Subject: Rack battery for our telecom shelters

Hello,

We supply backup power for small telecom and solar shelters and want a 48 V lithium iron phosphate battery that slides into the 19-inch cabinets already on site. We expect to buy 3,000 a year. It should be a middle-priced product: sound, but without luxuries.

Each battery gets five rack units to IEC 60297. The posts leave a 450 mm opening. Side support rails carry the weight, up to 65 kg. There is 480 mm of depth behind the posts' front face, and the door closes 60 mm ahead of it. All connections and controls must be at the front. Two people slide the battery in and pull it out by hand.

Our inverters charge to 58 V and stop at 40 V. We need at least 4.5 kWh, 90 A continuously, and 150 A for five seconds when a compressor starts. Some sites run two batteries in parallel, cabled from the first to the second, with no separate distribution bar. Our cables end in M8 lugs. A full battery must refuse charge but still feed the load.

The inverters talk over CAN or RS485 through RJ45 sockets and must be able to tell the batteries apart. A technician should be able to read the battery's state without a laptop, and cut it off by hand. A short circuit in our cabling must be cleared safely.

The shelters are dry, at 0 to 40 °C, and we don't want fans. Fingers must not reach live metal inside the case. Both poles must be insulated from the case and pass a 500 V DC test. Gas from a failed cell must be able to escape without bursting the case.

When a cell fails, our depot wants to repair the battery with ordinary hand tools and a small hoist, without scrapping all the cells.

Please tell us what you propose.

Regards,
Purchasing, site power

---

**Sixteen cells between two posts**

The inverter fixes the cell count. Lithium iron phosphate cells charge to 3.65 V, so sixteen in series take 58.4 V. Fifteen would see 58 / 15 = 3.87 V each and be overcharged. At the 40 V cut-off, sixteen cells are at 2.5 V each. With 100 Ah cells the energy is 51.2 V x 100 Ah = 5.12 kWh. I size the current path for 100 A, a little over the 90 A asked.

A prismatic cell of this size is 47.8 x 173.9 x 132.7 mm and weighs 2.3 kg. One row of sixteen would be about 795 mm long. Two rows of eight running front to back are also too long: a finished row measures 426.6 mm, and with 72 mm for the controls that makes 499 mm before any clearance. So the rows lie across the case, one behind the other. Each is 177.1 mm deep over its bands and leaves 5.5 mm at each side wall. With about 2 mm in front, between and behind, the case is 434 mm deep.

The front bay takes its depth from the breaker. With its rail, bracket and their screws it reaches 69.5 mm behind the panel's face, and the bulkhead starts at 70.8 mm.

**Stacks that swell**

Cells swell with age, so each row is a clamped module. Foam pads 3 mm thick are pressed to 2 mm between the cells, extruded aluminium end plates close the row, and two welded stainless bands hold it. I estimate 12 kN from an old stack. Two bands of 0.6 x 40 mm give four legs and 96 mm², so they carry 125 MPa.

Bolted cell links would let the depot change a single cell, but they mean 32 joints per battery that can loosen. I choose laser-welded aluminium busbars and make the module of eight the exchange unit. At 42,000 busbars a year a progressive die is justified. Each is 30 x 2 mm, and at its 4.2 mm hole 100 A gives 1.9 A/mm².

The end plates touch the earthed case, so glass-epoxy sheets line the ends, sides and floor of each stack. A moulded carrier fences the busbars and leaves every cell vent open.

**The way of 100 amperes**

The plus runs from the front module through a 160 A strip fuse and a 125 A breaker to the two red terminals. The minus runs from the rear module through the management board to the two black ones. Two terminals per pole let a second battery be cabled on. They are brass studs moulded into glass-filled nylon, with M8 threads 16 mm deep.

A contactor would be simple, but one contactor cuts charge and discharge together. A full battery must still feed the load, so the board has two opposed banks of eight MOSFETs, each bank blocking one direction. At 100 A each transistor carries 12.5 A and loses 12.5² x 0.0025 = 0.39 W, about 6 W in all. A finned aluminium spreader takes that heat.

Transistors can fail closed, so I don't leave a short circuit to them. At an estimated 0.5 milliohm a cell, the stack alone limits the fault to 58.4 V / 8 milliohm = 7.3 kA; the joints and cables in the loop lower it further. Breaker and fuse are both rated for 10 kA. The breaker's toggle is also the hand cut-off.

The fuse sits on a cross bar beside the breaker, and a flexible cable joins the two. A stiff bar there would tie the removable front panel to the tray. The copper link from breaker to terminals can be stiff, since both ends are on the panel.

**Heat without a fan**

I estimate a loss of 110 W at 100 A. A full discharge lasts an hour and makes 396 kJ. The cells weigh 36.8 kg and take up about 1 kJ/kg K, so they warm by 11 K even if no heat leaves. Slots low in the side walls and high in the rear panel let air drift through, and the rear slots also release cell gas.

**A box that opens wide enough**

The 65 kg allowance leaves room for steel, which is cheap and spot-welds well. At 3,000 a year I laser-cut and bend it and need no press tools. The tray is a plain U of 1.2 mm sheet. Fixed flanges for the lid, reaching 11.3 mm inward, would narrow the 437.6 mm opening to 415 mm, and the 426.6 mm modules could not pass. So the lid's side screws go into two angle rails that are screwed in after the modules.

Two hat-section bearers carry the modules. Their bolts stand close to the side walls, near the cabinet's support rails. The ears only hold the battery in place. With them the body is 444 mm wide in the 450 mm opening.

The handles are 8 mm steel rod. If the battery hangs from both, each carries 54 x 9.81 / 2 = 265 N; I allow 280 N. Taken as a simple beam over 100 mm, the grip sees 280 x 100 / 4 / 50 mm³ = 140 MPa, below the 235 MPa yield. A 3 mm plate behind the panel spreads the pull.

The front panel also carries a display with four keys, RJ45 sockets and a four-lever address switch, which gives sixteen addresses.

**Building it live**

The tray is welded and coated first. The rear module goes in, then the front one, each led by two pointed pins. Next come the fuse holder and the management board. The front panel is fitted out on the bench and laid before the case while the board's two heavy lugs are tightened, then screwed in.

Both pack poles are connected and booted before the bridge joins the modules. The main fuse closes the circuit last. Then come lid rails, lid and ears.

**Against the brief**

- Rack fit: met in width and hole pattern. The front is 482.6 mm wide and 221.5 mm high, with slots for the 5U pattern. Of the 222.25 mm in five units the case leaves 0.75 mm for the support rails' ledges; the buyer must tell us their thickness, and thicker ones need a lower case.
- Depth: met, 432 of 480 mm behind the posts' front face. The handles reach 47 mm ahead of it, and the door is at 60 mm; room for the data cables' bends has to be worked out.
- Mass: estimated at 54 kg against 65; to be weighed.
- Two people: the handles bear the pull, but the rear has no grip; a safe hold for lifting the case onto the rails has to be worked out.
- Voltage and energy: met, 40 to 58.4 V and 5.12 kWh nominal against 4.5.
- 90 A continuous: the conductors are sized for 100 A; temperatures at 40 °C, above all in the breaker, are to be tested.
- 0 to 40 °C: from 40 °C a full discharge can bring the cells to 51 °C; their limits there and for charging at 0 °C have to be checked.
- 150 A for five seconds: to be tested against the breaker's and fuse's curves.
- Two in parallel: the terminals are there. At 100 A from each battery the links carry 200 A over 60 mm² between studs, 3.3 A/mm²; to be tested. Beside the positive link's slots only 24 mm² is left, and the heating there must be worked out.
- Charge refused while the load is fed: provided by the two banks; to be tested with the firmware, which is still to be written.
- Connections, controls and hand cut-off at the front: met.
- Data, addresses and display: the hardware is there; to be tested with the same firmware.
- Short circuit: covered by rating, 7.3 kA against 10 kA; to be tested.
- Fingers: met; the air slots are 3 mm wide and the jig holes 4 mm, against a test finger of 12 mm. The terminals' brass faces stand 2 mm proud of their mouldings, and a dropped spanner could bridge an unused pair. So a nylon cap, screwed 10 mm deep into each terminal, covers the brass to within 0.3 mm of the moulding. A cable takes the cap's place and needs an insulating cover.
- 500 V test: to be tested.
- Cell gas: missed. Its release through the rear slots is to be tested, and the space above the bulkhead is open, so some gas can reach the front bay. The breaker's arc could light it there, so a removable baffle must close that space up to the lid; its cable passages and the bay's temperature have to be worked out.
- Repair: met by modules, with hand tools and a hoist. One bad cell costs eight, and the front module must come out before the rear one.
- Cost: not costed.

One more need is missed: the thin cell-sensing leads are sleeved but have no fuses at the cells. A pinched lead could burn, so each of the seventeen needs a small fuse at its cell end, at the cost of more parts and joints. A type that can break the stack's fault current, and room for it in the pole boots, have to be worked out.

The model that follows doesn't show the baffle, the sensing-lead fuses or the covers for cabled terminals yet. All three must be in it before we release the battery for production.

design.py (build123d, millimetres) builds the pieces and their assembly, and ends with product, the parts list, where each made piece names the folder of its shop programs. Its other words: bodies: what moves as one, the first standing still; joins: how the copies of a body hold; joints: a tree, each at 0 in the pose drawn; after: joints that move first; order: each copy with the way it comes from, and how far; show: about six seconds of the product at work; yearly: how many are made in a year; spec: the ratings, loads, sizes and flows of such a product; tools: tool points with their payload; harnesses: wires and cables with their ends, holds and runs, cut to length. Part 1 of 4:

FILE: design.py
"""Rack-mount LiFePO4 battery, 51.2 V 100 Ah, 19 inch, 5U.

x runs from the middle to the right, y from the panel's face to the rear, z up from the floor.
The case's sheets are drawn in this frame, all other pieces about their own seats.
"""
import math

from build123d import *


# ---------------------------------------------------------------- fasteners
PITCH = {3: 0.5, 4: 0.7, 5: 0.8, 6: 1, 8: 1.25}
CLEAR = {3: 3.4, 4: 4.5, 5: 5.5, 6: 6.6, 8: 9}
CLINCH = {3: (4.2, 6.3, 1.5), 4: (5.4, 7.9, 2), 5: (6.4, 8.7, 2), 6: (8.7, 11, 4)}  # shank, body, height
CLINCH_SHANK = 0.9
CLINCH_HOLE = {d: sizes[0] for d, sizes in CLINCH.items()}
PAN_HEAD = {3: (5.6, 2.4), 4: (8, 3.1), 5: (9.5, 3.7), 6: (12, 4.6)}  # ISO 7045
HEX_HEAD = {6: (10, 4), 8: (13, 5.3)}  # ISO 4017
CAP_HEAD, CAP_SOCKET = (10, 6), (5, 3.3)  # ISO 4762 M6
NUT = {4: (7, 4.6), 8: (13, 6.8)}  # across flats, height
NUT_FLANGE, NUT_CONE = (10, 0.8), (6.8, 0.7)  # of the locking nut M4
SUNK_HEAD = {3: (5.6, 1.65), 4: (7.5, 2.2)}  # DIN 965
SINK = {d: d + 2 * high for d, (_, high) in SUNK_HEAD.items()}  # the countersink in which that head lies flush
WASHER = {4: (4.3, 9, 0.8), 5: (5.3, 10, 1), 6: (6.4, 12, 1.6), 8: (8.4, 16, 1.6)}  # ISO 7089
LOCK_WASHER = {3: (3.1, 6.2, 0.8), 4: (4.1, 7.6, 0.9), 5: (5.1, 9.2, 1.2)}  # DIN 127 B
# Conical washers of all power joints, NF E 25-511 Z: bore, outside, thickness, free and fitted height (M6 at 6 N m, M8 at 10 N m)
CONICAL_WASHER, CONICAL_LAND = {6: (6.1, 12, 1.2, 1.85, 1.5), 8: (8.2, 16, 1.4, 2.2, 1.8)}, 0.8
LOCK_GAP, LOCK_SLANT = 0.4, 30
INSERT = {6: (11, 10.5, 16), 8: (10, 12.5, 14)}  # knurl, its length, flange; 5 kN press an end tab onto its flange with 30 MPa
INSERT_FLANGE = 1.5  # stands proud, so that no plastic is clamped in a joint that carries current
STANDOFF_L = 10
ROOT_R, BOSS_R, WALL_R, DRAFT = 0.6, 0.8, 1.2, 1  # mouldings: inside corners at ribs, at bosses and between walls, and draft
BOARD_T, BOARD_HOLE, BOARD_R = 1.6, 3.2, 2
FINE_LEG, STOUT_LEG, PEG_D, LEG_PITCH, LEG_PLAY, LEG_PROUD = 0.6, 1.1, 2.9, 2.54, 0.3, 1.4  # of soldered parts

# ---------------------------------------------------------------- case
WIDTH, DEPTH, HEIGHT = 440, 434, 221.5  # the height of a 5U panel, IEC 60297
SHEET_T = 1.2  # tray and inner sheets
COVER_T = 1.5  # lid, its rails and front panel
STRAP_T, STRAP_CORNER = 3, 2  # cross bar and handle plates
BEND_R = 1.2
RELIEF = 0.5  # corner reliefs reach this far past the bends
FLANGE = 12.5
TRAY_H = HEIGHT - COVER_T
INNER_W = WIDTH - 2 * SHEET_T
LID_PLAY = 0.5  # to each ear
LID_RAIL_L, LID_RAIL_LEG, LID_RAIL_DROP, LID_RAIL_SCREWS, LID_RAIL_PITCH = 380, 18, 11, 4, 90
JIG_HOLE, JIG_X = 4, 150  # the welding jig's pins pass through the floor and place bulkhead, bearers and rear panel
TRAY_HOLE, LID_HOLE, EAR_HOLE = 4.7, 4.3, 5.7  # each leaves a land under its countersink
PANEL_FLANGE, SEAM = 16, 0.6
PANEL_PLAY = 0.3  # at each side wall, for two coats and the scatter of the bends
PANEL_W = INNER_W - 2 * PANEL_PLAY
SCREW_INSET = 7
SCREW_XS = (-179, 0, 179)
SCREW_YS = (65, 225, 385)
STRIP_SCREWS = [(x, PANEL_FLANGE / 2) for x in SCREW_XS]
SIDE_SCREWS = [(s * (WIDTH / 2 - SCREW_INSET), y) for s in (-1, 1) for y in SCREW_YS]
REAR_SCREWS = [(x, DEPTH - SCREW_INSET) for x in SCREW_XS]
PANEL_SCREW_Y = 9
PANEL_SCREW_PITCH = 90
PANEL_SCREW_ZS = [HEIGHT / 2 + i * PANEL_SCREW_PITCH for i in (-1, 0, 1)]
TONGUE_W, TONGUE_Y, TONGUE_D, TONGUE_CORNER = 413, 3, 30, 2
BULKHEAD_Y, BULKHEAD_H = 72, 172  # its rear face and top
CROSS_BAR_W, CROSS_BAR_NECK, CROSS_BAR_NOTCH, CROSS_BAR_PAD = 14, 8, 33, (74, 20)  # narrower behind the breaker, wider under the fuse
CROSS_BAR_Y = BULKHEAD_Y - 8.5  # its row of holes: nothing on it overhangs the cell bay
CROSS_BAR_END = 20  # its ends are bent up and lie on the side walls
CROSS_BAR_Z = BULKHEAD_H + STRAP_T
AIR_SLOT, AIR_PITCH = (24, 3), 10
INLETS, INLET_Z = 10, 65  # in the side walls, beside each end plate
OUTLETS, OUTLET_Z = 30, 194  # in the rear panel, for warm air and vent gas
LID_LINER, LID_LINER_Y = (408, 368), 220
BULKHEAD_SADDLE_XS = (95, 148)  # over the plugs of the sense leads
BEARER_L, BEARER_W, BEARER_H, BEARER_FOOT, BEARER_T, BEARER_R = 430, 100, 15, 15, 2, 2
BEARER_JIG_Y = 59
PILOT_Y, PILOT_D, PILOT_L, PILOT_HOLE = 10, 6, 16, 6.5  # a pointed pin leads each end plate onto its nuts
PILOT_TIP, PILOT_HEAD = (2, 4), (8, 0.8)  # diameter and length of each

# Rack face, IEC 60297, 5U; the weight rests on the cabinet's support rails
RACK_W, RACK_COLUMNS, RACK_ROWS = 482.6, 465.1, 146.1
RACK_SLOT = (10, 7)
EAR_T, EAR_R, EAR_LEG, EAR_CORNER = 2, 1.5, 75, 3
EAR_SCREW_YS, EAR_SCREW_PITCH = (24, 52), 75
EAR_SCREWS = [(y, HEIGHT / 2 + i * EAR_SCREW_PITCH) for y in EAR_SCREW_YS for i in (-1, 0, 1)]
BAY_SLOTS, BAY_SLOT_Y, EAR_WINDOW = 4, 38, (36, 27, 2)  # air for BMS and breaker, through the wall and the ear's leg
BAY_VENTS = [(BAY_SLOT_Y, z) for z in (INLET_Z, HEIGHT - INLET_Z)]
HANDLE_X, HANDLE_CENTRES, HANDLE_D, HANDLE_REACH, HANDLE_R = 205, 100, 8, 41, 16
HANDLE_TAP = 12
HANDLE_PLATE = (17, 150)
EARTH_AT = (207, 15)

# ---------------------------------------------------------------- power terminals
TERMINAL_X, TERMINAL_Z, TERMINAL_PITCH = -169, 35, 46
TERMINAL_XS = [TERMINAL_X + i * TERMINAL_PITCH for i in range(4)]
TERMINAL_W, TERMINAL_T, TERMINAL_CORNER, TERMINAL_WALL = 34, 6, 3, 2.2
TERMINAL_SCREWS, TERMINAL_RECESS = 24, 1.5
RECESS_D, BOSS_D = 7.4, 9  # round each flange screw
BARREL_D, BARREL_TIP, BARREL_H = 20, 19.4, 13.5
GUSSET_FOOT, GUSSET_TOP, GUSSET_R = (26, 1.8), (21.8, 1.4), 1  # span and thickness of the barrel's ribs
SPIGOT_L, SPIGOT_HOLE = 11, 21
CONTACT_D, CONTACT_H = 17.5, 15.5  # takes a lug M8
CONTACT_TAP = 16
CONTACT_CHAMFER = 0.5
CONTACT_FILLET = 0.4  # under the head
CAP_D, CAP_ROOF, CAP_PLAY, CAP_STEM, CAP_GRIP, CAP_GRIP_H = 22, 2.5, 0.3, 10, (16, 2.5), 6  # over each terminal without a cable
STUD_THREAD, STUD_D, STUD_SHOULDER, STUD_END, STUD_CHAMFER = 8, 15, 14, 32, 1  # stud M8
STUD_KNURL = (-8, 8)  # a diamond knurl between these heights takes the bolt's torque into the moulding
STUD_RELIEF = (6.4, 2.5)  # diameter and width of the thread's relief
BAR_W, BAR_T, BAR_END, BAR_CORNER = 20, 3, 12, 3  # copper links
RISER_W, RISER_STEP = 14, 40
LINK_SLOT = 3  # added to the holes of a link that joins two sub-assemblies
LUG_NECK, LUG_PLAY, LUG_EDGE, LUG_THROAT_R, LUG_STRIP = 8.5, 0.4, 0.4, 4.2, 12
LUG_W, LUG_T, LUG_REACH, LUG_TUBE, LUG_BORE, LUG_BARREL = 14, 2, 27, 9, 7, 13  # 25 mm2

# ---------------------------------------------------------------- breaker
BREAKER_X, BREAKER_Z, BREAKER_W, NOSE_H, NOSE_PROUD = -145.5, 146, 27, 45, 3
BREAKER_H, BREAKER_SHOULDER, BREAKER_FACE, BREAKER_BACK = 81, 44, 60, 5.5  # from the rail's face
CAGE_W, CAGE_FLOOR, CAGE_H, CAGE_DEPTH, CAGE_SCREW, CAGE_THREAD = 15, 17, 9.5, 16, 31.5, 5
CAGE_WELL = 13  # round each cage screw
CAGE_SCREW_L = 12
FERRULE_W, FERRULE_T, FERRULE_L, FERRULE_GRIP = 7, 5, 18, 13  # 25 mm2, as crimped, and the length that the cage clamps
PIVOT_DROP, PIVOT_DEPTH, HUB_R, HUB_W = 8, 6, 8.5, 11.5
CHEEK_R, HUB_GAP, BREAKER_EDGE = 8, 0.3, 0.8
TOGGLE_W, TOGGLE_T, TOGGLE_NECK, TOGGLE_REACH, TOGGLE_SWING = 19, 5, 4, 15.5, 80
TOGGLE_PIN = (3, 17.5)  # diameter and length
COVER_WINDOW, NOSE_PLAY = 46, 0.6  # DIN 43880; the window's sides keep the breaker in place on its rail
RAIL_Y = BREAKER_FACE - NOSE_PROUD
RAIL_W, RAIL_TROUGH, RAIL_H, RAIL_T = 35, 27, 7.5, 1  # EN 60715 TH 35-7.5
RAIL_L, RAIL_SCREWS, RAIL_R = 62, 44, 0.8
FOOT_RECESS, FOOT_SLOT, FOOT_MOUTH = 35.3, 1.2, 32  # DIN foot, EN 60715
BRACKET_W, BRACKET_H, BRACKET_FEET, BRACKET_STUDS = 68, 36, 100, 86
WELD_STUD_L, WELD_STUD_FLANGE, WELD_STUD_HOLE, WELD_FLANGE_T = 10, 5.5, 6, 1  # ISO 13918 PT M4
BRACKET_WASHER = (4.3, 12, 1)  # ISO 7093 M4: it lifts the nut onto the stud's full thread

# ---------------------------------------------------------------- main fuse, on the cross bar beside the breaker
FUSE_CENTRES, FUSE_HOLE = 50.8, 8.7  # strip fuse 50.8, M8
BLADE_L, BLADE_W, BLADE_T, BLADE_NECK, FUSE_BODY = 68, 16, 2, 1.5, (28, 19, 11)
BLADE_CORNER, FUSE_EDGE = 2, 1.5
HOLDER_W, HOLDER_H, HOLDER_WALL, HOLDER_SCREWS, PILLAR_TOP = 18, 21.5, 2.5, 23, 17
TROUGH_W, TROUGH_H, TROUGH_WALL, TROUGH_R, NOTCH_W, NOTCH_SLOPE = 16, 16, 2, 3, 33, 80
FUSE_X, FUSE_Y = -88, 61.5  # beside the breaker, wholly in front of the cell bay
HOLDER_HOLES = [(s * HOLDER_SCREWS / 2, CROSS_BAR_Y - FUSE_Y) for s in (-1, 1)]
FUSE_Z = CROSS_BAR_Z + HOLDER_H + INSERT_FLANGE

# ---------------------------------------------------------------- controls
ROCKER_AT = (12, 35)
ROCKER_L, ROCKER_W, ROCKER_RIM, ROCKER_TILT = 21, 15, 2, 10
ROCKER_CUT_L, ROCKER_CUT_W, ROCKER_DEPTH = 19.2, 13, 12.5
ROCKER_R, ROCKER_KEY_W, ROCKER_HOLLOW, ROCKER_BEVEL = 8.3, 11, 1.3, 0.5
ROCKER_TABS, ROCKER_TAB = (0, 7), (0.8, 4.8, 7.5)
ROCKER_PLAY, ROCKER_WELL, ROCKER_PIN, ROCKER_SKIRT = 0.3, (16.9, 11.3, 6.6), (1.2, 12.1), 2
SNAP_W, SNAP_ROOT, SNAP_CREST, SNAP_ZS = 6, 9.4, 10.15, (-8, -2.9, -0.8)  # the wedges that hold it in the panel
PIN_PLAY = 0.1  # of the controls' pivots
LCD_X, LCD_Z, LCD_W, LCD_H, LCD_PROUD = 124.5, 162, 80, 50, 1.5
LCD_VIEW, LCD_WALL = (73, 40), 0.5
LCD_PINS, LCD_PIN_Y = 9, 22
WINDOW_PLAY = 1.2  # of what stands on a board, over welded posts or the welded shelf
COAT_ROOM = 0.2  # the powder closes the rocker's cut-out to its size
KEY_X, KEY_Z, KEY_PITCH, KEY_D, KEY_PROUD, KEY_R, KEY_DRAFT = 173, 168.5, 9, 6, 4.5, 1, 0.75
KEY_ZS = [KEY_Z - i * KEY_PITCH for i in range(4)]
KEY_GRIP, KEY_PRESS, KEY_TRAVEL, KEY_COLLAR_D, KEY_COLLAR_T = 5, 0.2, 0.25, 8, 1.6
TACT_W, TACT_BODY, TACT_H, TACT_STEM, TACT_PINS, TACT_HOLE = 6, 3.5, 11, 3.5, (6.5, 4.5), 1
TACT_WELL, TACT_WELL_DEPTH, TACT_STEM_L, TACT_LEAD_IN, TACT_KNEE, TACT_LEG_L = 3.7, 1.3, 8.3, 0.15, 1.3, 4.8
DISPLAY_X, DISPLAY_SIZE, DISPLAY_HOLES, DISPLAY_POST = 130, (106, 70), (96, 61), 8
DISPLAY_POST_D, DISPLAY_POST_FLANGE, DISPLAY_POST_TAP = 5, 6.5, 6  # ISO 13918 IT M3
DISPLAY_Y = COVER_T + DISPLAY_POST

PORT_Z = 32  # the interface board's top, on which all sockets stand
JACK_H, JACK_D, JACK_FLOOR, JACK_WELL = 13.5, 18, 2, 14
RJ45_MOUTH, RJ11_MOUTH, LATCH_STEPS = (11.9, 6.9), (9.9, 6.9), ((6.2, 8.5), (4.1, 10.2))  # IEC 60603-7, widths and heights
JACK_WIRE, JACK_WIRE_PITCH = (0.45, 11, 0.5), 1.02
RJ11_X, RJ11_W, RJ45_PITCH, JACK_STEP = 148.5, 14, 15.3, 26.5
JACK_ROW, JACK_PEG_Y, RJ45_PEG_SPAN, RJ11_PEG_SPAN = 13.85, 7.5, 11.43, 10.16
RJ45_XS = (RJ11_X - JACK_STEP, RJ11_X + JACK_STEP)
DRY_X, DRY_W, DRY_H, DRY_D, DRY_PITCH, DRY_PROUD = 91.5, 16.8, 8, 9.2, 3.81, 1
DRY_WALL, DRY_WELL, DRY_PIN, DRY_PIN_Y = 0.9, 7.2, 0.8, 1.5
DRY_ROW, DIP_ROW, LAMP_ROW = 8, 6.5, 13  # first rows of legs
DIP_X, DIP_W, DIP_H, DIP_D, DIP_PITCH, DIP_PROUD = 60.5, 11.7, 11.5, 10.8, 2.54, 0.5
DIP_PIVOT, DIP_LEVER, DIP_SWING = (3, 6.5), (1.5, 5, 1.6), 30
DIP_SLOT_W, DIP_SLOT_H, DIP_PIN, DIP_EDGE = 1.7, 3.4, (0.8, 2.2), 0.4
DIP_XS = [(i - 1.5) * DIP_PITCH for i in range(4)]
RESET_AT, PINHOLE = (45.5, 36), 2
LAMP_Z, ALARM_LAMP_X = 26.5, 57
RUN_LAMP_X, CHARGE_LAMP_X, CHARGE_LAMPS, LAMP_PITCH = 48, 67, 6, 5
GREEN_LAMP_XS = [RUN_LAMP_X] + [CHARGE_LAMP_X + i * LAMP_PITCH for i in range(CHARGE_LAMPS)]
LAMP_W, LAMP_BLOCK, LAMP_TUBE = 4.4, 5, 3.8
LENS_D, LENS_L, LENS_Y, LENS_R = 3, 3.5, 3, 1.2
IO_X, IO_Y, IO_W, IO_D = 117, 2.5, 158, 53  # middle of its front edge, and size
IO_HOLES = [(x, y) for x in (-74, 0, 74) for y in (22, 48)]
SHELF_W, SHELF_D, SHELF_FOOT = 162, 58, 5
SHELF_Z = PORT_Z - BOARD_T - STANDOFF_L

# ---------------------------------------------------------------- cell modules
CELLS = 8  # in each of two modules
CELL_T, CELL_W, CELL_H, CELL_CORNER = 47.8, 173.9, 132.7, 3
POLE_D, POLE_H, POLE_Y, POLE_RING = 18, 3, 61.5, 23
VENT, VENT_DEPTH, DIMPLE_D, DIMPLE_DEPTH = (24, 14), 1, 3, 1
CAN_H = CELL_H - POLE_H
# Foam, free and pressed: cells 0.5 thinner or thicker squeeze it by 14 to 52 %, a swelling of 2 % by 70 %
PAD_T, PAD_GAP, PAD_SIZE, PAD_CORNER = 3, 2, (166, 124), 3
LINER_T, LINER_MARGIN = 0.5, 3.5  # floor and end liners reach past the cans, for 4 of creepage
BAND_PLAY = 0.5  # at each side, for the cells' width and stagger and the liners' glue
CELL_PITCH = CELL_T + PAD_GAP
CELL_XS = [(i - (CELLS - 1) / 2) * CELL_PITCH for i in range(CELLS)]
JOINT_XS = [x + CELL_PITCH / 2 for x in CELL_XS[:-1]]
STACK_L = CELLS * CELL_PITCH - PAD_GAP + 2 * LINER_T
STACK_W = CELL_W + 2 * (LINER_T + BAND_PLAY)
CARRIER_L, CARRIER_W, CARRIER_T, CARRIER_CORNER = 394, 170, 2, 3
RIB_T, RIB_H, RIB_L, LANE_W, CARRIER_PLAY = 1.5, 6, 380, 36, 1
PLATE_T, PLATE_WALL, PLATE_R = 14, 3, 10
PLATE_VOIDS, PLATE_VOID_R, PLATE_EDGE_R = ((16.5, 26.5), (50, 60), (63, 73)), 1.5, 0.5
PLATE_RISE, PLATE_REBATE = 4.5, (4, 5)  # its top over the cans; depth and height of the room for the floor liner's margin
PLATE_H = CAN_H + PLATE_RISE
PLATE_X = (STACK_L + PLATE_T) / 2
PLATE_BOLT_Y, PLATE_PORT, PILOT_PORT, PLATE_TAP = 33, 7.5, 7, 14
# An estimated 3 kN from a new stack and 12 kN from a swollen one: 125 MPa in the bands, 90 MPa in the end plates
BAND_T, BAND_W, BAND_ZS, BAND_SEAM = 0.6, 40, (14, 76), 0.1
BUSBAR_W, BUSBAR_T, BUSBAR_R, BUSBAR_END, BUSBAR_CORNER, SIGHT_HOLE = 30, 2, 3, 14, 3, 4
BUSBAR_L = CELL_PITCH + 2 * BUSBAR_END
HUMP_H, HUMP_TOP, HUMP_ANGLE = 4, 16, 45
POST_L, POST_W, POST_CORNER, POST_FOOT, POST_D, POST_H, POST_SCREWS = 43, 20, 2, 3, 17, 16.5, 34
POST_X = 201  # live metal stays inside the end plates, so that it can't meet a wall on the module's way in
TAB_W, TAB_END, TAB_GAP = 25, 9, 1.5  # the end tab's width, its reach past the bolt, its gap to the post
BOOT_WALL, BOOT_GRIP, BOOT_SKIRT, BOOT_ROOF, BOOT_R = 2, 0.7, 10, 12, 2  # skirt and roof from the tab's top
BOOT_MOUTH, BOOT_FLARE, BOOT_REACH = 34, (3, 10), 28  # it widens for the thin leads and reaches past the lug's barrel
BOOT_COLLAR = (12, 15, 4.5)  # bore, outside and height; it hangs from the roof round the bolt's head
PLATE_THREADS = [(5, 0)] + [(4, s * POLE_Y + v * POST_SCREWS / 2) for s in (-1, 1) for v in (-1, 1)]  # size and place
HOLD_L, HOLD_W, HOLD_H, HOLD_VENT = 424, 40, 12, (28, 18)
HOOK_X, HOOK_Z, HOOK_EAR, HOOK_HOLE = 185, 20, 24, 12  # four ears for the hoist's hooks
CUSHION, CUSHION_T, CUSHION_CORNER, CUSHION_XS = (12, 30), 4, 2, JOINT_XS[::3]  # soft foam under the hold-down
TIE_SLOT, TIE_SLOT_Z = (6, 2.5), 8  # for cable ties
CLIP_D, CLIP_W, CLIP_T, CLIP_ARM, CLIP_LEGS, CLIP_POST, CLIP_POST_D = 10, 10, 1.2, 13, 2.6, 14, 7.1
CLIP_BEND, CLIP_CORNER = 1, 4
CLIP_XS = [JOINT_XS[i] + CLIP_ARM / 2 for i in (1, 2, 0)]  # red cable, black cable and supply fuse each lie between two vents
SADDLE_XS = JOINT_XS[-2:]  # and so do the sense leads
SUPPLY_FUSE_D, SUPPLY_FUSE_L, SUPPLY_FUSE_EDGE = 12, 50, 3  # in-line holder of a fuse 6x32
SADDLE_W, SADDLE_L, SADDLE_H, SADDLE_FLOOR, SADDLE_R, SADDLE_DIP = 10, 15, 7, 1.3, 8, 1
SADDLE_CORNER, SADDLE_TUNNEL, SADDLE_WELL = 2, (5, 1.5), 6.2
CABLE_POST_FLATS, CABLE_POST_STUD, CABLE_POST_TAP = 5.5, 6, 6
CABLE_POST, CABLE_POST_X, CABLE_POST_TURN = 25, -18, -45  # it lifts the black cable over its terminal
RING_SIZES, RING_T, RING_BARREL, RING_CRIMP = {3: (5.7, 4.2), 6: (11.6, 7)}, 0.75, 3.3, 4.8  # across, and from stud to barrel
RING_NECK_W, RING_LAP, RING_PLAY = 2.8, 0.6, 0.3
SENSOR_SIZE, SENSOR_EDGE, SENSOR_WINDOW = (10, 5, 4.5), 0.5, (16, 10, 2)
SENSOR_Y = (HOLD_W / 2 + POLE_Y - LANE_W / 2) / 2
MODULE_YS = (163, 342)  # about 2 in front, between and behind, 5.5 to each side wall
MODULE_Z = SHEET_T + BEARER_H + LINER_T
TAB_Z = MODULE_Z + PLATE_H + POST_H + INSERT_FLANGE + BUSBAR_T
TAB_YS = (MODULE_YS[0] + POLE_Y, MODULE_YS[1] - POLE_Y)

# ---------------------------------------------------------------- battery management board
BMS_X, BMS_Z, BMS_W, BMS_H, BMS_T = 50, 107, 300, 110, 2
BMS_HOLES = [(x, y) for x in (-144, -72, 0, 72, 144) for y in (-49, 49)]
BMS_TERMINALS = ((-90, 43), (18, -43))  # from the cells, to the panel
BLOCK_W, BLOCK_H = 14, 12
BANK_X, FET_COUNT, FET_PITCH, FET_ROW, FET_H = -78, 8, 13, 9, 4.4
FET_W, FET_L, FET_TAB, FET_TAB_Y, FET_LEG, FET_LEG_Y = 10, 9.2, (2, 1.3), -5, (0.6, 4.8, 0.5), 4.5  # TO-263-7
SPREADER_W, SPREADER_L, SPREADER_T, SPREADER_SCREWS = 126, 64, 4.5, (116, 48)
FIN_T, FIN_H, FIN_R, FIN_PITCH, FINS = 2.4, 10, 0.8, 10, 11
SPACER_D, SPACER_L, GAP_PAD, GAP_PAD_T, GAP_PAD_CORNER = 6, 6, (106, 32), 2, 1

# Nets of the plugs, from pin 1. B0 is the pack's minus, B16 its plus; T1 to T4 are the thermistors.
LOW_CELL_PINS = "T1 GND T2 GND B0 B1 B2 B3 B4 B5 B6 B7 B8"
HIGH_CELL_PINS = "B9 B10 B11 B12 B13 B14 B15 B16 T3 GND T4 GND"
DISPLAY_PINS = "+3V3 GND LCD_TX LCD_RX WAKE"
INTERFACE_PINS = "RESET INT SDA SCL +5V GND INV_TX GND INV_DE INV_RX CAN_TX CAN_RX PC_TX PC_RX LINK_TX GND LINK_DE LINK_RX +5V GND"

BASE = (Align.CENTER, Align.CENTER, Align.MIN)
TOP = (Align.CENTER, Align.CENTER, Align.MAX)
MOUTH = (Align.CENTER, Align.MIN, Align.MIN)
# Turns that point a piece's own z axis that way
UP, DOWN, FRONT, BACK, LEFT, RIGHT = (0, 0, 0), (180, 0, 0), (90, 0, 0), (-90, 0, 0), (0, -90, 0), (0, 90, 0)
SIDES = ((-1, LEFT, RIGHT), (1, RIGHT, LEFT))  # sign of x, outward, inward


# ================================================================ shared features
def folded(plane, points, t=SHEET_T, r=BEND_R):
    """Section of a bent sheet along its middle line."""
    with BuildSketch(plane) as section:
        with BuildLine():
            FilletPolyline(*points, radius=r + t / 2)
        trace(line_width=t)
    return section.sketch


def both_sides(half):
    """A symmetric line from its right half, which runs from the middle outward."""
    return [(-u, v) for u, v in reversed(half)] + half


def pan(face_y, edge_y, top, t, width=INNER_W):
    """A wall across the tray, with four flanges bent from its face to edge_y."""
    y = face_y + math.copysign(t / 2, edge_y - face_y)
    x, low, high = (width - t) / 2, SHEET_T + t / 2, top - t / 2
    corner = BEND_R + t + RELIEF
    with BuildPart() as wall:
        extrude(folded(Plane.YZ, [(edge_y, low), (y, low), (y, high), (edge_y, high)], t), width / 2 - corner, both=True)
        extrude(folded(Plane.XY.offset((SHEET_T + top) / 2), both_sides([(x, y), (x, edge_y)]), t), (top - SHEET_T) / 2 - corner, both=True)
    return wall.part


def flat(length, width, t, corner=1):
    with BuildPart() as sheet:
        with BuildSketch():
            RectangleRounded(length, width, corner)
        extrude(amount=t)
    return sheet.part


def faces_at(builder, z):
    return builder.faces().filter_by(Plane.XY).filter_by_position(Axis.Z, z - 0.01, z + 0.01)


def level(builder, z):
    """The largest flat face at that height."""
    return faces_at(builder, z).sort_by(SortBy.AREA)[-1]


def corners(dx, dy):
    return [(i * dx / 2, j * dy / 2) for i in (-1, 1) for j in (-1, 1)]


def row(count, pitch):
    return [(i - (count - 1) / 2) * pitch for i in range(count)]


def air_slots(plane, middles, count):
    """A row of upright slots about each middle."""
    with BuildSketch(plane) as slots:
        with Locations(*middles):
            with GridLocations(AIR_PITCH, 0, count, 1):
                SlotOverall(*AIR_SLOT, rotation=90)
    return slots.sketch


def jack_legs(mouths, contacts):
    """Two staggered rows; contact 1 is on the right."""
    return [(x - u, JACK_ROW + i % 2 * LEG_PITCH) for x in mouths for i, u in enumerate(row(contacts, LEG_PITCH / 2))]


def legs(points, d, board_t=BOARD_T):
    """The legs of a part that stands on its board at z = 0."""
    with BuildPart() as pins:
        with Locations(*points):
            Cylinder(d / 2, board_t + LEG_PROUD, align=TOP)
    return pins.part


def leg_holes(board, places, points, d):
    """The room of those legs in the board, for each of the part's places."""
    with BuildPart() as holes:
        with Locations(*[board.inverse() * place * Pos(*point) for place in places for point in points]):
            Cylinder((d + LEG_PLAY) / 2, 3 * BMS_T)
    return holes.part


def pivot_pin(d, length, turn, play=0):
    with BuildPart() as pin:
        Cylinder((d + play) / 2, length + play, rotation=turn)
    return pin.part


def on_panel(x, z, y=0, facing=FRONT):
    return Location((x, y, z), facing)


# ================================================================ places
LID_SCREW_AT = [Pos(x, y, HEIGHT) for x, y in SIDE_SCREWS + REAR_SCREWS]
STRIP_SCREW_AT = [Pos(x, y, HEIGHT) for x, y in STRIP_SCREWS]
LID_RAIL_AT = [Pos(0, SCREW_YS[1], TRAY_H) * Rot(0, 0, turn) * Pos(INNER_W / 2, 0) for turn in (180, 0)]
LID_NUTS = [Location((SHEET_T - SCREW_INSET, y - SCREW_YS[1], -COVER_T), DOWN) for y in SCREW_YS]
WALL_NUTS = [Location((-COVER_T, y, -LID_RAIL_DROP), LEFT) for y in row(LID_RAIL_SCREWS, LID_RAIL_PITCH)]
WALL_SCREW_AT = [rail * nut * Location((0, 0, -COVER_T - SHEET_T), DOWN) for rail in LID_RAIL_AT for nut in WALL_NUTS]
BULKHEAD_JIG_AT, REAR_JIG_AT = ([Pos(s * JIG_X, y, SHEET_T) for s in (-1, 1)] for y in (CROSS_BAR_Y, DEPTH - SCREW_INSET))
BEARER_JIG_HOLES, PILOTS = ([(s * x, s * y) for s in (-1, 1)] for x, y in ((JIG_X, BEARER_JIG_Y), (PLATE_X, PILOT_Y)))
BEARER_AT = [Pos(0, y, SHEET_T) for y in MODULE_YS]
REAR_NUT_AT = [Location((x, y, TRAY_H - SHEET_T), DOWN) for x, y in REAR_SCREWS]
TONGUE_NUT_AT = [Location((x, y, TRAY_H - COVER_T), DOWN) for x, y in STRIP_SCREWS]
PANEL_SCREW_AT = [Location((s * WIDTH / 2, PANEL_SCREW_Y, z), out) for s, out, _ in SIDES for z in PANEL_SCREW_ZS]
PANEL_SCREW_AT += [Location((x, PANEL_SCREW_Y, 0), DOWN) for x in SCREW_XS]
TERMINAL_HOLES = [(x + u, TERMINAL_Z + v) for x in TERMINAL_XS for u, v in corners(TERMINAL_SCREWS, TERMINAL_SCREWS)]
PANEL_NUT_AT = [Location((s * (PANEL_W / 2 - COVER_T), PANEL_SCREW_Y, z), inward) for s, _, inward in SIDES for z in PANEL_SCREW_ZS]
PANEL_NUT_AT += [Pos(x, PANEL_SCREW_Y, SHEET_T + COVER_T) for x in SCREW_XS]
PANEL_NUT_AT += [on_panel(x, z, COVER_T, BACK) for x, z in TERMINAL_HOLES]
EAR_SCREW_AT = [Location((s * (WIDTH / 2 + EAR_T), y, z), out) for s, out, _ in SIDES for y, z in EAR_SCREWS]
EAR_NUT_AT = [Location((s * INNER_W / 2, y, z), inward) for s, _, inward in SIDES for y, z in EAR_SCREWS]
HANDLE_HOLES = [(x, HEIGHT / 2 + z) for x, z in corners(2 * HANDLE_X, HANDLE_CENTRES)]
HANDLE_SEAT_AT = [on_panel(x, z, COVER_T + STRAP_T, BACK) for x, z in HANDLE_HOLES]
MODULE_BOLTS = corners(2 * PLATE_X, 2 * PLATE_BOLT_Y)
BEARER_NUT_AT = [Location((x, middle + y, SHEET_T + BEARER_H - BEARER_T), DOWN) for middle in MODULE_YS for x, y in MODULE_BOLTS]

# The rear module is the front one turned round, so that all four end tabs lie along the middle.
MODULES = [Pos(0, MODULE_YS[0], MODULE_Z), Location((0, MODULE_YS[1], MODULE_Z), (0, 0, 180))]
ENDS = [Rot(0, 0, 180), Rot(0, 0, 0)]  # a module's positive and negative end
CELL_AT = [Location((x, 0, 0), (0, 0, 180 * (i % 2))) for i, x in enumerate(CELL_XS)]
BUSBAR_AT = [Pos(x, POLE_Y if i % 2 else -POLE_Y, CELL_H) for i, x in enumerate(JOINT_XS)]
TAB_AT = [Pos(0, POLE_Y, CELL_H) * end * Pos(CELL_XS[-1], 0) for end in ENDS]
POST_AT = [Pos(0, POLE_Y, PLATE_H) * end * Pos(POST_X, 0) for end in ENDS]
POST_HOLES = [(PLATE_X - POST_X, y) for y in row(2, POST_SCREWS)]
POST_SCREW_AT = [post * Pos(x, y, POST_FOOT) for post in POST_AT for x, y in POST_HOLES]
MODULE_BOLT_AT = [Pos(x, y, PLATE_H) for x, y in MODULE_BOLTS]
CLIP_AT = [MODULES[0] * Pos(x, 0, PLATE_H + CLIP_POST) for x in CLIP_XS]
SUPPLY_FUSE = CLIP_AT[2] * Location((-CLIP_ARM, 0, SUPPLY_FUSE_D / 2 + CLIP_T), FRONT)
SENSE_RING_AT = [module * bar * Location((0, 0, HUMP_H + BUSBAR_T), (0, 0, -90 if i % 2 else 90)) for module in MODULES for i, bar in enumerate(BUSBAR_AT)]
SENSORS = [(CELL_XS[2], SENSOR_Y), (CELL_XS[-3], -SENSOR_Y)]
SENSOR_AT = [Pos(x, middle + y, MODULE_Z + CAN_H) for middle in MODULE_YS for x, y in SENSORS]
MODULE_SADDLE_AT = [Pos(SADDLE_XS[i], MODULE_YS[m], MODULE_Z + PLATE_H + STANDOFF_L) for m, i in ((0, 0), (0, 1), (1, 0))]
BULKHEAD_SADDLE_AT = [Pos(x, CROSS_BAR_Y, CROSS_BAR_Z) for x in BULKHEAD_SADDLE_XS]
CABLE_STANDOFF = Location((CABLE_POST_X, CROSS_BAR_Y, CROSS_BAR_Z), (0, 0, CABLE_POST_TURN))
SADDLE_AT = [*MODULE_SADDLE_AT, *BULKHEAD_SADDLE_AT, CABLE_STANDOFF * Pos(0, 0, CABLE_POST)]
SADDLE_NUT_AT = [seat * Location((0, 0, -STRAP_T - SHEET_T), DOWN) for seat in (*BULKHEAD_SADDLE_AT, CABLE_STANDOFF)]
HOLDER = Pos(FUSE_X, FUSE_Y, CROSS_BAR_Z)
HOLDER_NUT_AT = [HOLDER * Location((x, y, -STRAP_T - SHEET_T), DOWN) for x, y in HOLDER_HOLES]
FUSE_BOLT_AT = [Pos(FUSE_X + x, FUSE_Y, FUSE_Z) for x in row(2, FUSE_CENTRES)]  # from the cells, to the breaker

BMS = on_panel(BMS_X, BMS_Z, BULKHEAD_Y - STANDOFF_L)
BANK = BMS * Pos(BANK_X, 0, BMS_T)
FET_AT = [BANK * end * Pos(x, FET_ROW) for end in ENDS for x in row(FET_COUNT, FET_PITCH)]
BLOCK_AT = [BMS * Pos(x, y, BMS_T) for x, y in BMS_TERMINALS]
BREAKER = on_panel(BREAKER_X, BREAKER_Z, RAIL_Y)
TOGGLE = BREAKER * Pos(0, -PIVOT_DROP, BREAKER_FACE - PIVOT_DEPTH)
FERRULE = BREAKER * Location((0, BREAKER_H / 2 - CAGE_DEPTH, CAGE_FLOOR + FERRULE_T / 2), BACK)
CAGE_SCREW_AT = [BREAKER * Pos(0, s * CAGE_SCREW, CAGE_FLOOR + t + CAGE_SCREW_L) for s, t in ((-1, BAR_T), (1, FERRULE_T))]
BRACKET_STUD_AT = [on_panel(BREAKER_X + s * BRACKET_STUDS / 2, BREAKER_Z, COVER_T, BACK) for s in (-1, 1)]
RAIL_SCREW_AT = [BREAKER * Pos(s * RAIL_SCREWS / 2, 0, RAIL_T - RAIL_H) for s in (-1, 1)]
ROCKER = on_panel(*ROCKER_AT) * Rot(0, 0, 90)
DISPLAY = on_panel(DISPLAY_X, LCD_Z, DISPLAY_Y + BOARD_T)
LCD = on_panel(LCD_X, LCD_Z, DISPLAY_Y)
DISPLAY_POSTS = [(DISPLAY_X + u, LCD_Z + v) for u, v in corners(*DISPLAY_HOLES)]
KEY_AT = [on_panel(KEY_X, z, DISPLAY_Y) for z in KEY_ZS]
IO = Pos(IO_X, IO_Y, PORT_Z - BOARD_T)
DIP = Pos(DIP_X, -DIP_PROUD, PORT_Z)
DIP_LEVER_AT = [DIP * Pos(x, *DIP_PIVOT) for x in DIP_XS]
RJ45_AT = [Pos(x, 0, PORT_Z) for x in RJ45_XS]
RJ11 = Pos(RJ11_X, 0, PORT_Z)
DRY = Pos(DRY_X, -DRY_PROUD, PORT_Z)
LAMP_AT = [Pos(x, IO_Y, PORT_Z - BOARD_T) for x in (*GREEN_LAMP_XS, ALARM_LAMP_X)]

# Legs and pegs of the soldered parts, each about its own seat
LCD_LEGS = [(x, LCD_PIN_Y) for x in row(LCD_PINS, LEG_PITCH)]
RJ45_LEGS, RJ11_LEGS = jack_legs(row(2, RJ45_PITCH), 8), jack_legs([0], 6)
RJ45_PEGS, RJ11_PEGS = ([(x, JACK_PEG_Y) for x in row(2, span)] for span in (RJ45_PITCH + RJ45_PEG_SPAN, RJ11_PEG_SPAN))
DRY_LEGS = [(x, DRY_ROW) for x in row(4, DRY_PITCH)]
DIP_LEGS = [(x, DIP_ROW) for x in DIP_XS] + [(x, DIP_ROW + LEG_PITCH) for x in reversed(DIP_XS)]
LAMP_LEGS = [(x, LAMP_ROW) for x in row(2, LEG_PITCH)]
BLOCK_LEGS = [(x, y) for x in row(5, LEG_PITCH) for y in row(2, 4 * LEG_PITCH)]

# Cable lugs lie on z = 0 and lead away along x: pack plus, pack minus, into the BMS, out of it.
LUG_AT = [
    *[Pos(-POST_X, y, TAB_Z) for y in TAB_YS],
    BLOCK_AT[0] * Location((0, 0, BLOCK_H), (0, 0, 90)),
    BLOCK_AT[1] * Location((0, 0, BLOCK_H), (0, 0, 180)),
]
LINK_SEAT_AT = [on_panel(x, TERMINAL_Z, STUD_SHOULDER + BAR_T, BACK) for x in TERMINAL_XS]
TERMINAL_LUG = LINK_SEAT_AT[3] * Rot(0, 0, -90)
M8_SEAT_AT = [seat * Pos(0, 0, LUG_T if i == 3 else 0) for i, seat in enumerate(LINK_SEAT_AT)]
FUSE_LUG_AT = [bolt * Location((0, 0, BLADE_T), (0, 0, turn)) for bolt, turn in zip(FUSE_BOLT_AT, (90, -110))]
FUSE_SEAT_AT = [lug * Pos(0, 0, LUG_T) for lug in FUSE_LUG_AT]
# Thin leads lie on top of the lugs and the bridge, out of the load current: for each M6 bolt, the turns of its rings.
M6_JOINT_AT = [lug * Pos(0, 0, LUG_T) for lug in LUG_AT] + [Pos(POST_X, y, TAB_Z + BAR_T) for y in TAB_YS]
RING_TURNS = ((50, -50), (50,), (), (), (), (110,))
TAB_RING_AT = [joint * Location((0, 0, i * RING_T), (0, 0, turn)) for joint, turns in zip(M6_JOINT_AT, RING_TURNS) for i, turn in enumerate(turns)]
M6_SEAT_AT = [joint * Pos(0, 0, len(turns) * RING_T) for joint, turns in zip(M6_JOINT_AT, RING_TURNS)]
M6_HEAD_AT = [seat * Pos(0, 0, WASHER[6][2] + CONICAL_WASHER[6][-1]) for seat in M6_SEAT_AT]


def in_modules(places):
    return [module * place for module in MODULES for place in places]


# ================================================================ case
def make_tray():  # open over its whole width until the lid rails are screwed in
    x = (WIDTH - SHEET_T) / 2
    with BuildPart() as tray:
        extrude(folded(Plane.XZ, both_sides([(x, SHEET_T / 2), (x, TRAY_H)])), DEPTH, dir=(0, 1, 0))
        extrude(air_slots(Plane.YZ, [(y, INLET_Z) for y in MODULE_YS], INLETS), WIDTH / 2, both=True, mode=Mode.SUBTRACT)
        extrude(air_slots(Plane.YZ, BAY_VENTS, BAY_SLOTS), WIDTH / 2, both=True, mode=Mode.SUBTRACT)
        with Locations(*BULKHEAD_JIG_AT, *REAR_JIG_AT, *[bearer * Pos(hole) for bearer in BEARER_AT for hole in BEARER_JIG_HOLES]):
            Hole(JIG_HOLE / 2, SHEET_T)
        with Locations(*EAR_NUT_AT):
            Hole(CLINCH_HOLE[4] / 2, SHEET_T)
        with Locations(*PANEL_SCREW_AT, *WALL_SCREW_AT):
            CounterSinkHole(TRAY_HOLE / 2, SINK[3] / 2, SHEET_T, 90)
    return tray.part


def make_lid_rail():  # an angle inside the right wall's top edge; turned round it is the left one
    middle = -COVER_T / 2
    with BuildPart() as rail:
        extrude(folded(Plane.XZ, [(middle, -LID_RAIL_LEG), (middle, middle), (SHEET_T - FLANGE, middle)], COVER_T), LID_RAIL_L / 2, both=True)
        with Locations(*LID_NUTS, *WALL_NUTS):
            Hole(CLINCH_HOLE[3] / 2, COVER_T)
    return rail.part


def make_rear_panel():
    with BuildPart() as panel:
        add(pan(DEPTH, DEPTH - FLANGE, TRAY_H, SHEET_T))
        with Locations(*REAR_JIG_AT):
            Hole(JIG_HOLE / 2, SHEET_T)
        extrude(air_slots(Plane.XZ.offset(-DEPTH), [(0, OUTLET_Z)], OUTLETS), SHEET_T, mode=Mode.SUBTRACT)
        with Locations(*REAR_NUT_AT):
            Hole(CLINCH_HOLE[3] / 2, SHEET_T)
    return panel.part


def breaker_notch():
    with BuildSketch(Plane.XY.offset(BULKHEAD_H)) as notch:
        with Locations((BREAKER_X, BULKHEAD_Y - CROSS_BAR_NECK)):
            RectangleRounded(CROSS_BAR_NOTCH, CROSS_BAR_W, STRAP_CORNER, align=(Align.CENTER, Align.MAX))
    return notch.sketch


def make_bulkhead():  # ties the side walls and carries the BMS
    with BuildPart() as bulkhead:
        add(pan(BULKHEAD_Y, BULKHEAD_Y - CROSS_BAR_W, BULKHEAD_H, SHEET_T))
        extrude(breaker_notch(), -SHEET_T, mode=Mode.SUBTRACT)
        with Locations(*BULKHEAD_JIG_AT):
            Hole(JIG_HOLE / 2, SHEET_T)
        with Locations(*[on_panel(BMS_X + u, BMS_Z + v, BULKHEAD_Y, BACK) for u, v in BMS_HOLES]):
            Hole(CLINCH_HOLE[3] / 2, SHEET_T)
        with Locations(*SADDLE_NUT_AT, *HOLDER_NUT_AT):
            Hole(CLINCH_HOLE[3] / 2, SHEET_T)
    return bulkhead.part


def make_cross_bar():  # on the bulkhead's top flange, it leads the torque of the fuse's bolts into the side walls
    x = (INNER_W - STRAP_T) / 2
    with BuildPart() as bar:
        line = both_sides([(x, BULKHEAD_H + STRAP_T / 2), (x, BULKHEAD_H + CROSS_BAR_END)])
        extrude(folded(Plane.XZ.offset(-BULKHEAD_Y), line, STRAP_T, STRAP_T), CROSS_BAR_W, dir=(0, -1, 0))
        with Locations((FUSE_X, BULKHEAD_Y - CROSS_BAR_PAD[1] / 2, BULKHEAD_H)):
            add(flat(*CROSS_BAR_PAD, STRAP_T, STRAP_CORNER))
        extrude(breaker_notch(), STRAP_T, mode=Mode.SUBTRACT)
        with Locations(*SADDLE_NUT_AT, *HOLDER_NUT_AT):
            Hole(CLEAR[3] / 2)
    return bar.part


def make_bearer():  # hat section under a module
    y, low, high = (BEARER_W - BEARER_T) / 2, BEARER_T / 2, BEARER_H - BEARER_T / 2
    with BuildPart() as bearer:
        hat = both_sides([(y, high), (y, low), (BEARER_W / 2 + BEARER_FOOT, low)])
        extrude(folded(Plane.YZ, hat, BEARER_T, BEARER_R), BEARER_L / 2, both=True)
        with Locations(*MODULE_BOLTS):
            Hole(CLINCH_HOLE[6] / 2)
        with Locations(*PILOTS):
            Hole(PILOT_HOLE / 2)
        with Locations(*BEARER_JIG_HOLES):
            Hole(JIG_HOLE / 2)
    return bearer.part


def make_lid():
    front = PANEL_FLANGE + SEAM
    with BuildPart() as lid:
        with Locations((0, (front + DEPTH) / 2, TRAY_H)):
            add(flat(WIDTH - 2 * LID_PLAY, DEPTH - front, COVER_T))
        with Locations(*LID_SCREW_AT):
            CounterSinkHole(LID_HOLE / 2, SINK[3] / 2, COVER_T, 90)
    return lid.part


def make_lid_tongue():  # spot-welded under the lid, it reaches under the panel's top flange
    with BuildPart() as tongue:
        with Locations((0, TONGUE_Y + TONGUE_D / 2, TRAY_H - COVER_T)):
            add(flat(TONGUE_W, TONGUE_D, COVER_T, TONGUE_CORNER))
        with Locations(*TONGUE_NUT_AT):
            Hole(CLINCH_HOLE[3] / 2, COVER_T)
    return tongue.part


def make_lid_liner():  # insulates the lid over the fuse and the busbars
    return flat(*LID_LINER, LINER_T)

def make_front_panel():
    windows = [(LCD_X, LCD_Z, LCD_W, LCD_H), (DIP_X, PORT_Z + DIP_H / 2, DIP_W, DIP_H), (DRY_X, PORT_Z + DRY_H / 2, DRY_W, DRY_H),
               (RJ11_X, PORT_Z + JACK_H / 2, RJ11_W, JACK_H), *[(x, PORT_Z + JACK_H / 2, 2 * RJ45_PITCH, JACK_H) for x in RJ45_XS]]
    wing = BEND_R + COVER_T + RELIEF
    with BuildPart() as panel:
        add(pan(0, PANEL_FLANGE, HEIGHT, COVER_T, PANEL_W))
        with Locations((0, wing, TRAY_H)):  # the top flange widens over the tray's walls
            Box(WIDTH, PANEL_FLANGE - wing, COVER_T, align=MOUTH)
        with BuildSketch(Plane.XZ):
            for x, z, w, h in windows:
                with Locations((x, z)):
                    Rectangle(w + WINDOW_PLAY, h + WINDOW_PLAY)
            with Locations((BREAKER_X, BREAKER_Z)):
                Rectangle(BREAKER_W + NOSE_PLAY, COVER_WINDOW)
            with Locations(ROCKER_AT):
                Rectangle(ROCKER_CUT_W + COAT_ROOM, ROCKER_CUT_L + COAT_ROOM)
            with Locations(*[(x, TERMINAL_Z) for x in TERMINAL_XS]):
                Circle(SPIGOT_HOLE / 2)
            with Locations(*[(KEY_X, z) for z in KEY_ZS]):
                Circle((KEY_D + WINDOW_PLAY) / 2)
            with Locations(RESET_AT, *[(x, LAMP_Z) for x in (ALARM_LAMP_X, *GREEN_LAMP_XS)]):
                Circle(PINHOLE / 2)
            with Locations(*HANDLE_HOLES):
                Circle(CLEAR[4] / 2)
            with Locations(EARTH_AT):
                Circle(CLINCH_HOLE[5] / 2)
        extrude(amount=-COVER_T, mode=Mode.SUBTRACT)
        with Locations(*PANEL_NUT_AT):
            Hole(CLINCH_HOLE[3] / 2, COVER_T)
        with Locations(*STRIP_SCREW_AT):
            CounterSinkHole(LID_HOLE / 2, SINK[3] / 2, COVER_T, 90)
    return panel.part


def make_ear():
    """The right one, about the middle of the case's front edge; upside down it is the left one."""
    reach, middle = (RACK_W - WIDTH) / 2, EAR_T / 2
    with BuildPart() as ear:
        extrude(folded(Plane.XY, [(reach, middle), (middle, middle), (middle, EAR_LEG)], EAR_T, EAR_R), HEIGHT / 2, both=True)
        fillet(ear.edges().filter_by(Axis.Y).group_by(Axis.X)[-1] + ear.edges().filter_by(Axis.X).group_by(Axis.Y)[-1], EAR_CORNER)
        with BuildSketch(Plane.XZ):
            with Locations(*[((RACK_COLUMNS - WIDTH) / 2, s * RACK_ROWS / 2) for s in (-1, 1)]):
                SlotOverall(*RACK_SLOT)
        extrude(amount=-EAR_T, mode=Mode.SUBTRACT)
        with BuildSketch(Plane.YZ):
            with Locations(*[(y, z - HEIGHT / 2) for y, z in BAY_VENTS]):
                RectangleRounded(*EAR_WINDOW)
        extrude(amount=EAR_T, mode=Mode.SUBTRACT)
        with Locations(*[Location((EAR_T, y, z - HEIGHT / 2), RIGHT) for y, z in EAR_SCREWS]):
            CounterSinkHole(EAR_HOLE / 2, SINK[4] / 2, EAR_T, 90)
    return ear.part


def make_handle():
    y = HANDLE_CENTRES / 2
    with BuildPart() as handle:
        with BuildLine(Plane.YZ):
            FilletPolyline(*both_sides([(y, HANDLE_REACH), (y, 0)]), radius=HANDLE_R)
        with BuildSketch():
            with Locations((0, -y)):
                Circle(HANDLE_D / 2)
        sweep()
        with Locations(Location((0, -y, 0), DOWN), Location((0, y, 0), DOWN)):
            add(tapped_hole(4, HANDLE_TAP), mode=Mode.SUBTRACT)
    return handle.part


def make_handle_plate():  # spot-welded behind the panel, it spreads the leverage of a handle's feet
    with BuildPart() as plate:
        add(flat(*HANDLE_PLATE, STRAP_T, STRAP_CORNER))
        with GridLocations(0, HANDLE_CENTRES, 1, 2):
            Hole(CLEAR[4] / 2)
    return plate.part


def tapped_hole(d, depth):
    """The room of a blind thread, with its tap drill's point, from z = 0 down."""
    core, drilled = round(d - PITCH[d], 1) / 2, depth + 3 * PITCH[d]
    point = core / math.tan(math.radians(59))
    with BuildPart() as hole:
        with BuildSketch(Plane.XZ):
            Polygon((0, 0), (0, -drilled - point), (core, -drilled), (core, -depth), (d / 2, -depth), (d / 2, 0), align=None)
        revolve(axis=Axis.Z)
    return hole.part


# ================================================================ power terminals and links
def stud_blank():
    with BuildPart() as blank:
        with Locations((0, 0, -STUD_SHOULDER)):
            Cylinder(STUD_D / 2, STUD_SHOULDER + BARREL_H, align=BASE)
        with Locations((0, 0, BARREL_H)):
            Cylinder(CONTACT_D / 2, CONTACT_H - BARREL_H, align=BASE)
        fillet(level(blank, BARREL_H).inner_wires().edges(), CONTACT_FILLET)
    return blank.part


def make_terminal_stud():  # its knurl is drawn plain
    with BuildPart() as stud:
        add(stud_blank())
        with Locations((0, 0, -STUD_END)):
            Cylinder(STUD_RELIEF[0] / 2, STUD_END - STUD_SHOULDER, align=BASE)
            Cylinder(STUD_THREAD / 2, STUD_END - STUD_SHOULDER - STUD_RELIEF[1], align=BASE)
        chamfer(stud.edges().group_by(Axis.Z)[-1], CONTACT_CHAMFER)
        chamfer(stud.edges().group_by(Axis.Z)[0], STUD_CHAMFER)
        with Locations((0, 0, CONTACT_H)):
            add(tapped_hole(STUD_THREAD, CONTACT_TAP), mode=Mode.SUBTRACT)
    return stud.part


def make_terminal_body():
    """Moulded round its stud; the flange sits on the panel at z = 0."""
    pocket, roof, screws = TERMINAL_W - 2 * TERMINAL_WALL, TERMINAL_T - TERMINAL_WALL, corners(TERMINAL_SCREWS, TERMINAL_SCREWS)
    with BuildPart() as barrel:
        for turn in (0, 90):  # four ribs
            with BuildSketch(Plane.XY.offset(TERMINAL_T)):
                Rectangle(*GUSSET_FOOT, rotation=turn)
            with BuildSketch(Plane.XY.offset(BARREL_H)):
                Rectangle(*GUSSET_TOP, rotation=turn)
            loft()
        with Locations((0, 0, TERMINAL_T)):
            Cone(BARREL_D / 2, BARREL_TIP / 2, BARREL_H - TERMINAL_T, rotation=(0, 0, 45), align=BASE)
        fillet(barrel.edges().filter_by(lambda e: e.geom_type not in (GeomType.LINE, GeomType.CIRCLE) and e.is_interior), GUSSET_R)
    with BuildPart() as body:
        with BuildSketch():
            RectangleRounded(TERMINAL_W, TERMINAL_W, TERMINAL_CORNER)
        extrude(amount=TERMINAL_T, taper=DRAFT)
        with BuildSketch() as coring:  # from behind
            RectangleRounded(pocket, pocket, TERMINAL_CORNER)
            with Locations(*screws):
                Circle(BOSS_D / 2, mode=Mode.SUBTRACT)
            fillet(coring.vertices(), WALL_R)
        extrude(amount=roof, taper=DRAFT, mode=Mode.SUBTRACT)
        with Locations((0, 0, TERMINAL_T)):
            Cone(BARREL_TIP / 2, BARREL_D / 2, TERMINAL_T + SPIGOT_L, align=TOP)
        fillet(level(body, roof).edges(), BOSS_R)
        add(barrel.part)
        fillet(level(body, TERMINAL_T).inner_wires().edges(), BOSS_R)
        with Locations(*[(x, y, TERMINAL_T) for x, y in screws]):
            CounterBoreHole(CLEAR[3] / 2, RECESS_D / 2, TERMINAL_RECESS, TERMINAL_T)
        fillet([seat.outer_wire().edge() for seat in faces_at(body, TERMINAL_T - TERMINAL_RECESS)], BOSS_R)
        add(stud_blank(), mode=Mode.SUBTRACT)
    return body.part


def make_terminal_cap():  # screwed in by hand until its roof lies on the brass at z = 0
    skirt = CONTACT_H - BARREL_H - CAP_PLAY
    with BuildPart() as cap:
        with BuildSketch(Plane.XY.offset(-skirt)):
            Circle(CAP_D / 2)
        extrude(amount=skirt + CAP_ROOF, taper=DRAFT)
        with BuildSketch(Plane.XY.offset(-skirt)):
            Circle(CONTACT_D / 2 + CAP_PLAY)
        extrude(amount=skirt, taper=DRAFT, mode=Mode.SUBTRACT)
        with BuildSketch(Plane.XY.offset(CAP_ROOF)):
            Rectangle(*CAP_GRIP)
        extrude(amount=CAP_GRIP_H, taper=DRAFT)
        fillet(level(cap, CAP_ROOF).inner_wires().edges(), ROOT_R)
        add(shank(STUD_THREAD, CAP_STEM))
    return cap.part


def make_negative_link():  # joins both black terminals
    with BuildPart() as link:
        add(flat(TERMINAL_PITCH + 2 * BAR_END, BAR_W, BAR_T, BAR_CORNER))
        with GridLocations(TERMINAL_PITCH, 0, 2, 1):
            Hole(CLEAR[8] / 2)
    return link.part
